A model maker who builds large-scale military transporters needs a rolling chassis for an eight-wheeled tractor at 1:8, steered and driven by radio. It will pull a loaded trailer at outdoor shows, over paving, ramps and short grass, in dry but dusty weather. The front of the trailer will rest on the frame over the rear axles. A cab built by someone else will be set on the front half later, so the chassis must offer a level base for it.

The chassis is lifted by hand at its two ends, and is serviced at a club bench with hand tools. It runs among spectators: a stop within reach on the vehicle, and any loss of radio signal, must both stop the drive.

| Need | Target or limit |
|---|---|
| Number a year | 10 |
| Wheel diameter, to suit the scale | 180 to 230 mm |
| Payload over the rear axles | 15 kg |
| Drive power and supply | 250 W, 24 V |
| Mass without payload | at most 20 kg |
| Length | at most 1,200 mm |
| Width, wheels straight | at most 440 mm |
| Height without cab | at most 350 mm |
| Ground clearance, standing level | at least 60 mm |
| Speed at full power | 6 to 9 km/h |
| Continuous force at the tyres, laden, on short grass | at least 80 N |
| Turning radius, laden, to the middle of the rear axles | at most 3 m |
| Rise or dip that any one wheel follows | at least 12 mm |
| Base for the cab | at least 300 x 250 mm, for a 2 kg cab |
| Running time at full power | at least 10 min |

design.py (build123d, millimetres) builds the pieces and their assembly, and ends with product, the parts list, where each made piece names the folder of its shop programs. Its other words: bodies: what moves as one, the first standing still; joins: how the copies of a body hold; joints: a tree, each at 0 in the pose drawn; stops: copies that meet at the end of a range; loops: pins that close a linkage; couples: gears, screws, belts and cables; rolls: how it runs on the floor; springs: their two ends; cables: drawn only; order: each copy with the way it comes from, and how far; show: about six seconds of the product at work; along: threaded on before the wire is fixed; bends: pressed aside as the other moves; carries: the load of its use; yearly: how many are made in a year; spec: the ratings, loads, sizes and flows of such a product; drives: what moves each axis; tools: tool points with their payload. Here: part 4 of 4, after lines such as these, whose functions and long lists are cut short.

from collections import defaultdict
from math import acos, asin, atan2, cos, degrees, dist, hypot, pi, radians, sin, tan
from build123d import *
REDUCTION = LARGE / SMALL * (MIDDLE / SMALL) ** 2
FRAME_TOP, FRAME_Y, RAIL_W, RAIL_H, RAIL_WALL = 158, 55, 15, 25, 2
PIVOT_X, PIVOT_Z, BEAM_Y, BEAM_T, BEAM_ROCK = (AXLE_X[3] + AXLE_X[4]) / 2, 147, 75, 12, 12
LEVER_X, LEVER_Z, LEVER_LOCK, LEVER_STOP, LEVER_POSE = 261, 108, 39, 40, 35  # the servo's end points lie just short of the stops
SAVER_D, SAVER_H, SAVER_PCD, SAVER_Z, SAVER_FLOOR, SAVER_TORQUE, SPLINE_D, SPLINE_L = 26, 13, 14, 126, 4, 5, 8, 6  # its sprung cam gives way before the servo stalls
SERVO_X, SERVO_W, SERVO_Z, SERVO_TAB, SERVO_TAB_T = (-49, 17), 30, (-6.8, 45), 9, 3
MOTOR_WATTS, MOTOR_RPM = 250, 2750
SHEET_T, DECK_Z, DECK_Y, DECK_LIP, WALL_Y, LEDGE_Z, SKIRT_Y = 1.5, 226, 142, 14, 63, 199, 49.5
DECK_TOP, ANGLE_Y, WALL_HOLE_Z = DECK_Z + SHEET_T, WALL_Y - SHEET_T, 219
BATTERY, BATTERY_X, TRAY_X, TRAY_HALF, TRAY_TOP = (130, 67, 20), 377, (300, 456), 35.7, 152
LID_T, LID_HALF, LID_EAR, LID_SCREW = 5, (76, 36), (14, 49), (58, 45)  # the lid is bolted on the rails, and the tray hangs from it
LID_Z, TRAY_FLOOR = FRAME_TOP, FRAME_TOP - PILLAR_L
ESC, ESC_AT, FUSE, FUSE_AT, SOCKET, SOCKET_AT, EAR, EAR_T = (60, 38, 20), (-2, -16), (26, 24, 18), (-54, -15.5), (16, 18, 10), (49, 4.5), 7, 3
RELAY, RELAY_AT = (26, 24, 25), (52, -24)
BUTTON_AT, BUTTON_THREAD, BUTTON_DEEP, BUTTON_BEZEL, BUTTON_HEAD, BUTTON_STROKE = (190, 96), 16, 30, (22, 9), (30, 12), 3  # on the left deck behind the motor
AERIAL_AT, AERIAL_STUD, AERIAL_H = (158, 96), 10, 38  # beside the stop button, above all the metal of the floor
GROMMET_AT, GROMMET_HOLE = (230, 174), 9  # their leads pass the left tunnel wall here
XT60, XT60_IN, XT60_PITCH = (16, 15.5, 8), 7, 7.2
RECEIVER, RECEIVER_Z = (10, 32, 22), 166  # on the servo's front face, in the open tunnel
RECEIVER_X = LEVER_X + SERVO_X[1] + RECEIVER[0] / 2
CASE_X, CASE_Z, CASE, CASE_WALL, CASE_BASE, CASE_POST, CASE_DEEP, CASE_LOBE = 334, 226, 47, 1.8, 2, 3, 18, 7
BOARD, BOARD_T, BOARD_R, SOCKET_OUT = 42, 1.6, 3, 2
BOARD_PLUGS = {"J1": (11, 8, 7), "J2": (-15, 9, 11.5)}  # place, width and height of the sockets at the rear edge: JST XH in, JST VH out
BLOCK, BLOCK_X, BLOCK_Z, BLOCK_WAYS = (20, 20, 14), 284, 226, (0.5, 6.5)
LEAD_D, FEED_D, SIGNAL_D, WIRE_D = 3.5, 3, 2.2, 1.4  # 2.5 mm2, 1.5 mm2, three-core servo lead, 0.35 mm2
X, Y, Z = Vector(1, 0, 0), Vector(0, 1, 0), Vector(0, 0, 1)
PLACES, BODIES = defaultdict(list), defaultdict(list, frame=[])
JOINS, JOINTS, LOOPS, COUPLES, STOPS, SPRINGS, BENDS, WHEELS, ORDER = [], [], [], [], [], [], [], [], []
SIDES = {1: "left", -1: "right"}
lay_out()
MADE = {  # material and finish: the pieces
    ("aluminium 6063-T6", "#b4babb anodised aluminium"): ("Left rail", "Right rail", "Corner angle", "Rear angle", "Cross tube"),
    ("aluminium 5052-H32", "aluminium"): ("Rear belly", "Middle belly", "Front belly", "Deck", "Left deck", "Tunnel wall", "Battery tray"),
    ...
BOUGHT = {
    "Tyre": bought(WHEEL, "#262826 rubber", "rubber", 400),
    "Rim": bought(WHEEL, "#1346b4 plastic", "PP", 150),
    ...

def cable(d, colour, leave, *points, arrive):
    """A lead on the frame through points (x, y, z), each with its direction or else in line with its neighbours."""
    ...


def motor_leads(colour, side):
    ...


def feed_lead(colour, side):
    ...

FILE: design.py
def hank(side):
    """From the terminal block to the regulator's input, with the spare length hanging in two turns."""
    x, y = BLOCK_X + side * (BLOCK[0] + 1) / 4, 26 + side * 0.8
    turns = [p for k in range(2) for p in ((310 - k, y + 3.4 * k, 232, -Z), (310 - k, y + 3.4 * k, 209 + 3 * k, -Z), (303.5 - k, y + 3.4 * k + 0.8, 202.5 + 3 * k, -X),
                                           (297 - k, y + 3.4 * k + 1.7, 209 + 3 * k, Z), (297 - k, y + 3.4 * k + 1.7, 232, Z), (303 - k, y + 3.4 * k + 2.6, 238, X))][:-1]
    return cable(WIRE_D, "#d9b878", -Y, (x, BLOCK_FACE, BLOCK_Z + BLOCK_WAYS[1]), (x + 2, 38, 242, Z), (298, 31 + side * 0.8, 259, X), *turns, (295 - side, 37 + side * 0.8, 243 + side), (299, 48, 242 + side * 1.25),
                 (SOCKET_FACE, SOCKET_Y, CASE_Z + BOARD_PLUGS["J1"][0] + side * 1.25), arrive=X)


def deck_lead(d, colour, leave, way_in, off, end):
    """Between servo and left gear plate, out through its window and the grommet, and up to a part in the left deck."""
    (x, z), (u, v, w) = GROMMET_AT, end
    at = lambda *p: tuple(Vector(*p) + Vector(off[0], 0, off[1]))
    return cable(d, colour, leave, *way_in, (260, 24 + off[0], z + off[1], -X), (*at(x, SKIRT_Y - 5, z), Y), (*at(x, SKIRT_Y + 6, z), Y), (u + 14, v - 10, z + 2 * off[1] + (w - z) / 4), end, arrive=Z)


def button_lead(side):
    """Out from the 3 A fuse, and back to the relay's coil."""
    from_coil = [(RELAY_X[0], RELAY_AT[1] - 9, LID_TOP + 14), (ESC_X[1] - 10, -39, LID_TOP + 10, -X), (FUSE_X[0], -36, LID_TOP + 5, -X)]
    way_in = [*(from_coil if side == 1 else [(FUSE_X[0], FUSE_WAYS[3], LID_TOP + 5)]), (296 - side, -10, 161, Y), (288 - side, 20 - side, 162)]
    return deck_lead(WIRE_D, "red", -X, way_in, (-side, -0.8), (BUTTON_AT[0], BUTTON_AT[1] - 3 * side, DECK_TOP - BUTTON_DEEP))


def battery_lead(colour, side):
    """From the pack's front end round the edge of the lid into its plug."""
    y, low, turn = SOCKET_AT[1] + side * XT60_PITCH / 2, TRAY_FLOOR + BATTERY[2] / 2, BATTERY_X + LID_HALF[0] - 4
    return cable(LEAD_D, colour, X, (BATTERY_X + BATTERY[0] / 2, y, low), (turn, y, low, X), (turn + (POLE_Z - low) / 2, y, (low + POLE_Z) / 2, Z), (turn, y, POLE_Z, -X),
                 (POLE_X + SOCKET[0] + XT60[0] - XT60_IN, y, POLE_Z), arrive=-X)


LID_TOP, BLOCK_FACE = LID_Z + LID_T, ANGLE_Y - BLOCK[2] + 3
ESC_X, FUSE_X, RELAY_X = ([BATTERY_X + at[0] + s * size[0] / 2 for s in (-1, 1)] for at, size in ((ESC_AT, ESC), (FUSE_AT, FUSE), (RELAY_AT, RELAY)))
POLE_X, POLE_Z, PLUS_Y, MINUS_Y = BATTERY_X + SOCKET_AT[0] - SOCKET[0] / 2, LID_TOP + SOCKET[2] / 2, SOCKET_AT[1] + XT60_PITCH / 2, SOCKET_AT[1] - XT60_PITCH / 2
FUSE_WAYS = {30: FUSE_AT[1] + FUSE[1] / 4, 3: FUSE_AT[1] - FUSE[1] / 4}  # amperes: place across the holder
SOCKET_FACE, SOCKET_Y, RECEIVER_END = CASE_X - BOARD / 2 - SOCKET_OUT, ANGLE_Y - CASE_BASE - CASE_POST - BOARD_T - 3, RECEIVER_X + RECEIVER[0] / 2

# 24 V rail (25.2 V pack, 30 A): battery plug (pulled, it goes to the charger), then plus by the 30 A fuse and minus straight to the controller; all 2.5 mm2.
# Motor, 14 A rated and 28 A at the controller's limit: the controller's output, 2.5 mm2, through the relay and the keyed plug. The controller brakes by shorting the motor.
# Relay: the motor's red lead is on its common contact, the controller's red output on its make contact, and both black leads on its break contact.
# Control feed, 24 V and 1.5 A at most: from the controller's supply terminals, plus by the 3 A fuse and the stop button (0.35 mm2) to the relay's coil; on to the terminal block (1.5 mm2) and J1 of the regulator board.
# Stop button, also the on and off switch: pressed, it drops the relay and kills receiver and servo. The relay then parts the motor from the controller and shorts it, as it does when fuse or pack fail.
# 6 V rail (regulator, 5 A): J2 to the receiver; its channel 1 to the steering servo (3.5 A at stall), its channel 2 to the controller's signal input; a coaxial lead to the aerial.
# Lugs and the small plugs at board and receiver are not drawn
CABLES = [
    battery_lead("red", 1), battery_lead("black", -1),
    cable(LEAD_D, "red", -X, (POLE_X, PLUS_Y, POLE_Z), (ESC_X[0] + 15, PLUS_Y + 2, POLE_Z + 2, -X), (FUSE_X[0] + 20, PLUS_Y + 3, POLE_Z + 3, -X), (FUSE_X[0] + 4, FUSE_AT[1] + FUSE[1] / 2, POLE_Z + 3), arrive=-Y),
    cable(LEAD_D, "red", X, (FUSE_X[1], FUSE_WAYS[30], LID_TOP + 10), (ESC_X[0], FUSE_WAYS[30], LID_TOP + 10), arrive=X),
    cable(LEAD_D, "black", -X, (POLE_X, MINUS_Y, POLE_Z), (ESC_X[1], MINUS_Y, POLE_Z), arrive=-X),
    cable(FEED_D, "red", -X, (ESC_X[0], FUSE_WAYS[3], LID_TOP + 10), (FUSE_X[1], FUSE_WAYS[3], LID_TOP + 10), arrive=-X),
    *[cable(d, colour, X, (ESC_X[1], y, LID_TOP + 9), (RELAY_X[0], y, LID_TOP + 9), arrive=X) for d, colour, y in ((LEAD_D, "black", -15), (LEAD_D, "red", -21), (WIRE_D, "black", -33))],
    button_lead(-1), button_lead(1),
    deck_lead(WIRE_D, "grey", Y, [(RECEIVER_X, RECEIVER[1] / 2, RECEIVER_Z + 4)], (0, 1.2), (*AERIAL_AT, DECK_TOP - AERIAL_STUD)),
    *motor_leads("red", -1), *motor_leads("black", 1), feed_lead("red", -1), feed_lead("black", 1), hank(-1), hank(1),
    *[cable(WIRE_D, "#d9b878", -X, (SOCKET_FACE + 7, SOCKET_Y, CASE_Z + BOARD_PLUGS["J2"][0] + side * 2), (298, 46, 212 + side), (285, 28, 215 + side), (RECEIVER_X, 5 - side * 1.25, RECEIVER_Z + RECEIVER[2]), arrive=-Z) for side in (1, -1)],
    cable(SIGNAL_D, "black", -Y, (RECEIVER_X, -RECEIVER[1] / 2, 174), (RECEIVER_X - 8, -27, 167), (RECEIVER_X - 16, -SERVO_W / 2, 159), arrive=Y),
    cable(SIGNAL_D, "black", X, (RECEIVER_END, -1, 184), (ESC_X[0], -1, LID_TOP + 17), arrive=X),
]

FIFTH_WHEEL_KG = 15
AXLE_TORQUE = 0.92 * REDUCTION * MOTOR_WATTS / (MOTOR_RPM * pi / 30)  # the chains lose 8%
FREEDOMS = ["axle 3", "steering", *[f"lower arm {axle} {word}" for axle in (1, 2) for word in SIDES.values()], *[f"beam {word}" for word in SIDES.values()]]
# These eight are independent: while one moves, motor, servo, springs and load keep the others at rest, and all further joints follow through loops and chains
for joint in JOINTS:
    if joint["name"] in FREEDOMS:
        joint["after"] = {other: 0 for other in FREEDOMS if other != joint["name"]}


def move(seconds, turns, lever, **more):
    return {"move": {**dict.fromkeys(FREEDOMS, 0), "axle 3": 360 * turns, "steering": lever - LEVER_POSE}, "seconds": seconds, **more}


product = {
    "name": "Eight-wheel RC tractor chassis 1:8",
    "yearly": 10,
    "pieces": {**{name: {"folder": name.lower().replace(" ", "_"), "material": material, "finish": finish} for (material, finish), names in MADE.items() for name in names}, **BOUGHT},
    "bodies": dict(BODIES),
    "joins": JOINS,
    "joints": JOINTS,
    "stops": STOPS,
    "loops": LOOPS,
    "couples": COUPLES,
    "springs": SPRINGS,
    "bends": BENDS,
    # The rear wheels turn in step with the ground; the steered ones take their angle from the chains and their bent universal joints
    "rolls": {"along": [1, 0, 0], "wheels": WHEELS[4:], "driven_by": "wheel 3 right"},
    # The motor drives all four axles through the chains; their whole torque is listed at the third
    "drives": [{"joint": "axle 3", "by": ["Motor shell-1", "Motor rotor-1"], "rated": round(AXLE_TORQUE), "peak": round(2 * AXLE_TORQUE), "speed": round(MOTOR_RPM * 6 / REDUCTION)},
               {"joint": "steering", "by": ["Servo-1", "Servo shaft-1"], "rated": 4, "peak": SAVER_TORQUE, "speed": 280}],  # rated for the seconds that steering lasts
    "cables": CABLES,
    "order": ORDER,
    "show": [move(0.7, 0, 0), move(1.8, 1, 0, steady=True), move(0.7, 1, -LEVER_LOCK), move(0.7, 1, 0), move(1.5, 0, 0, steady=True), move(0.7, 0, LEVER_POSE)],
    "tools": [{"on": "Left rail-1", "at": [PIVOT_X, 0, FRAME_TOP], "payload_kg": FIFTH_WHEEL_KG}],  # the trailer rests on both rails, by a coupling that is not fitted yet
    "carries": [{"on": ["Left rail-1", "Right rail-1"], "newtons": round(9.81 * FIFTH_WHEEL_KG)}],
    "spec": {"grams": 17000, "volts": 24, "watts": MOTOR_WATTS},
}
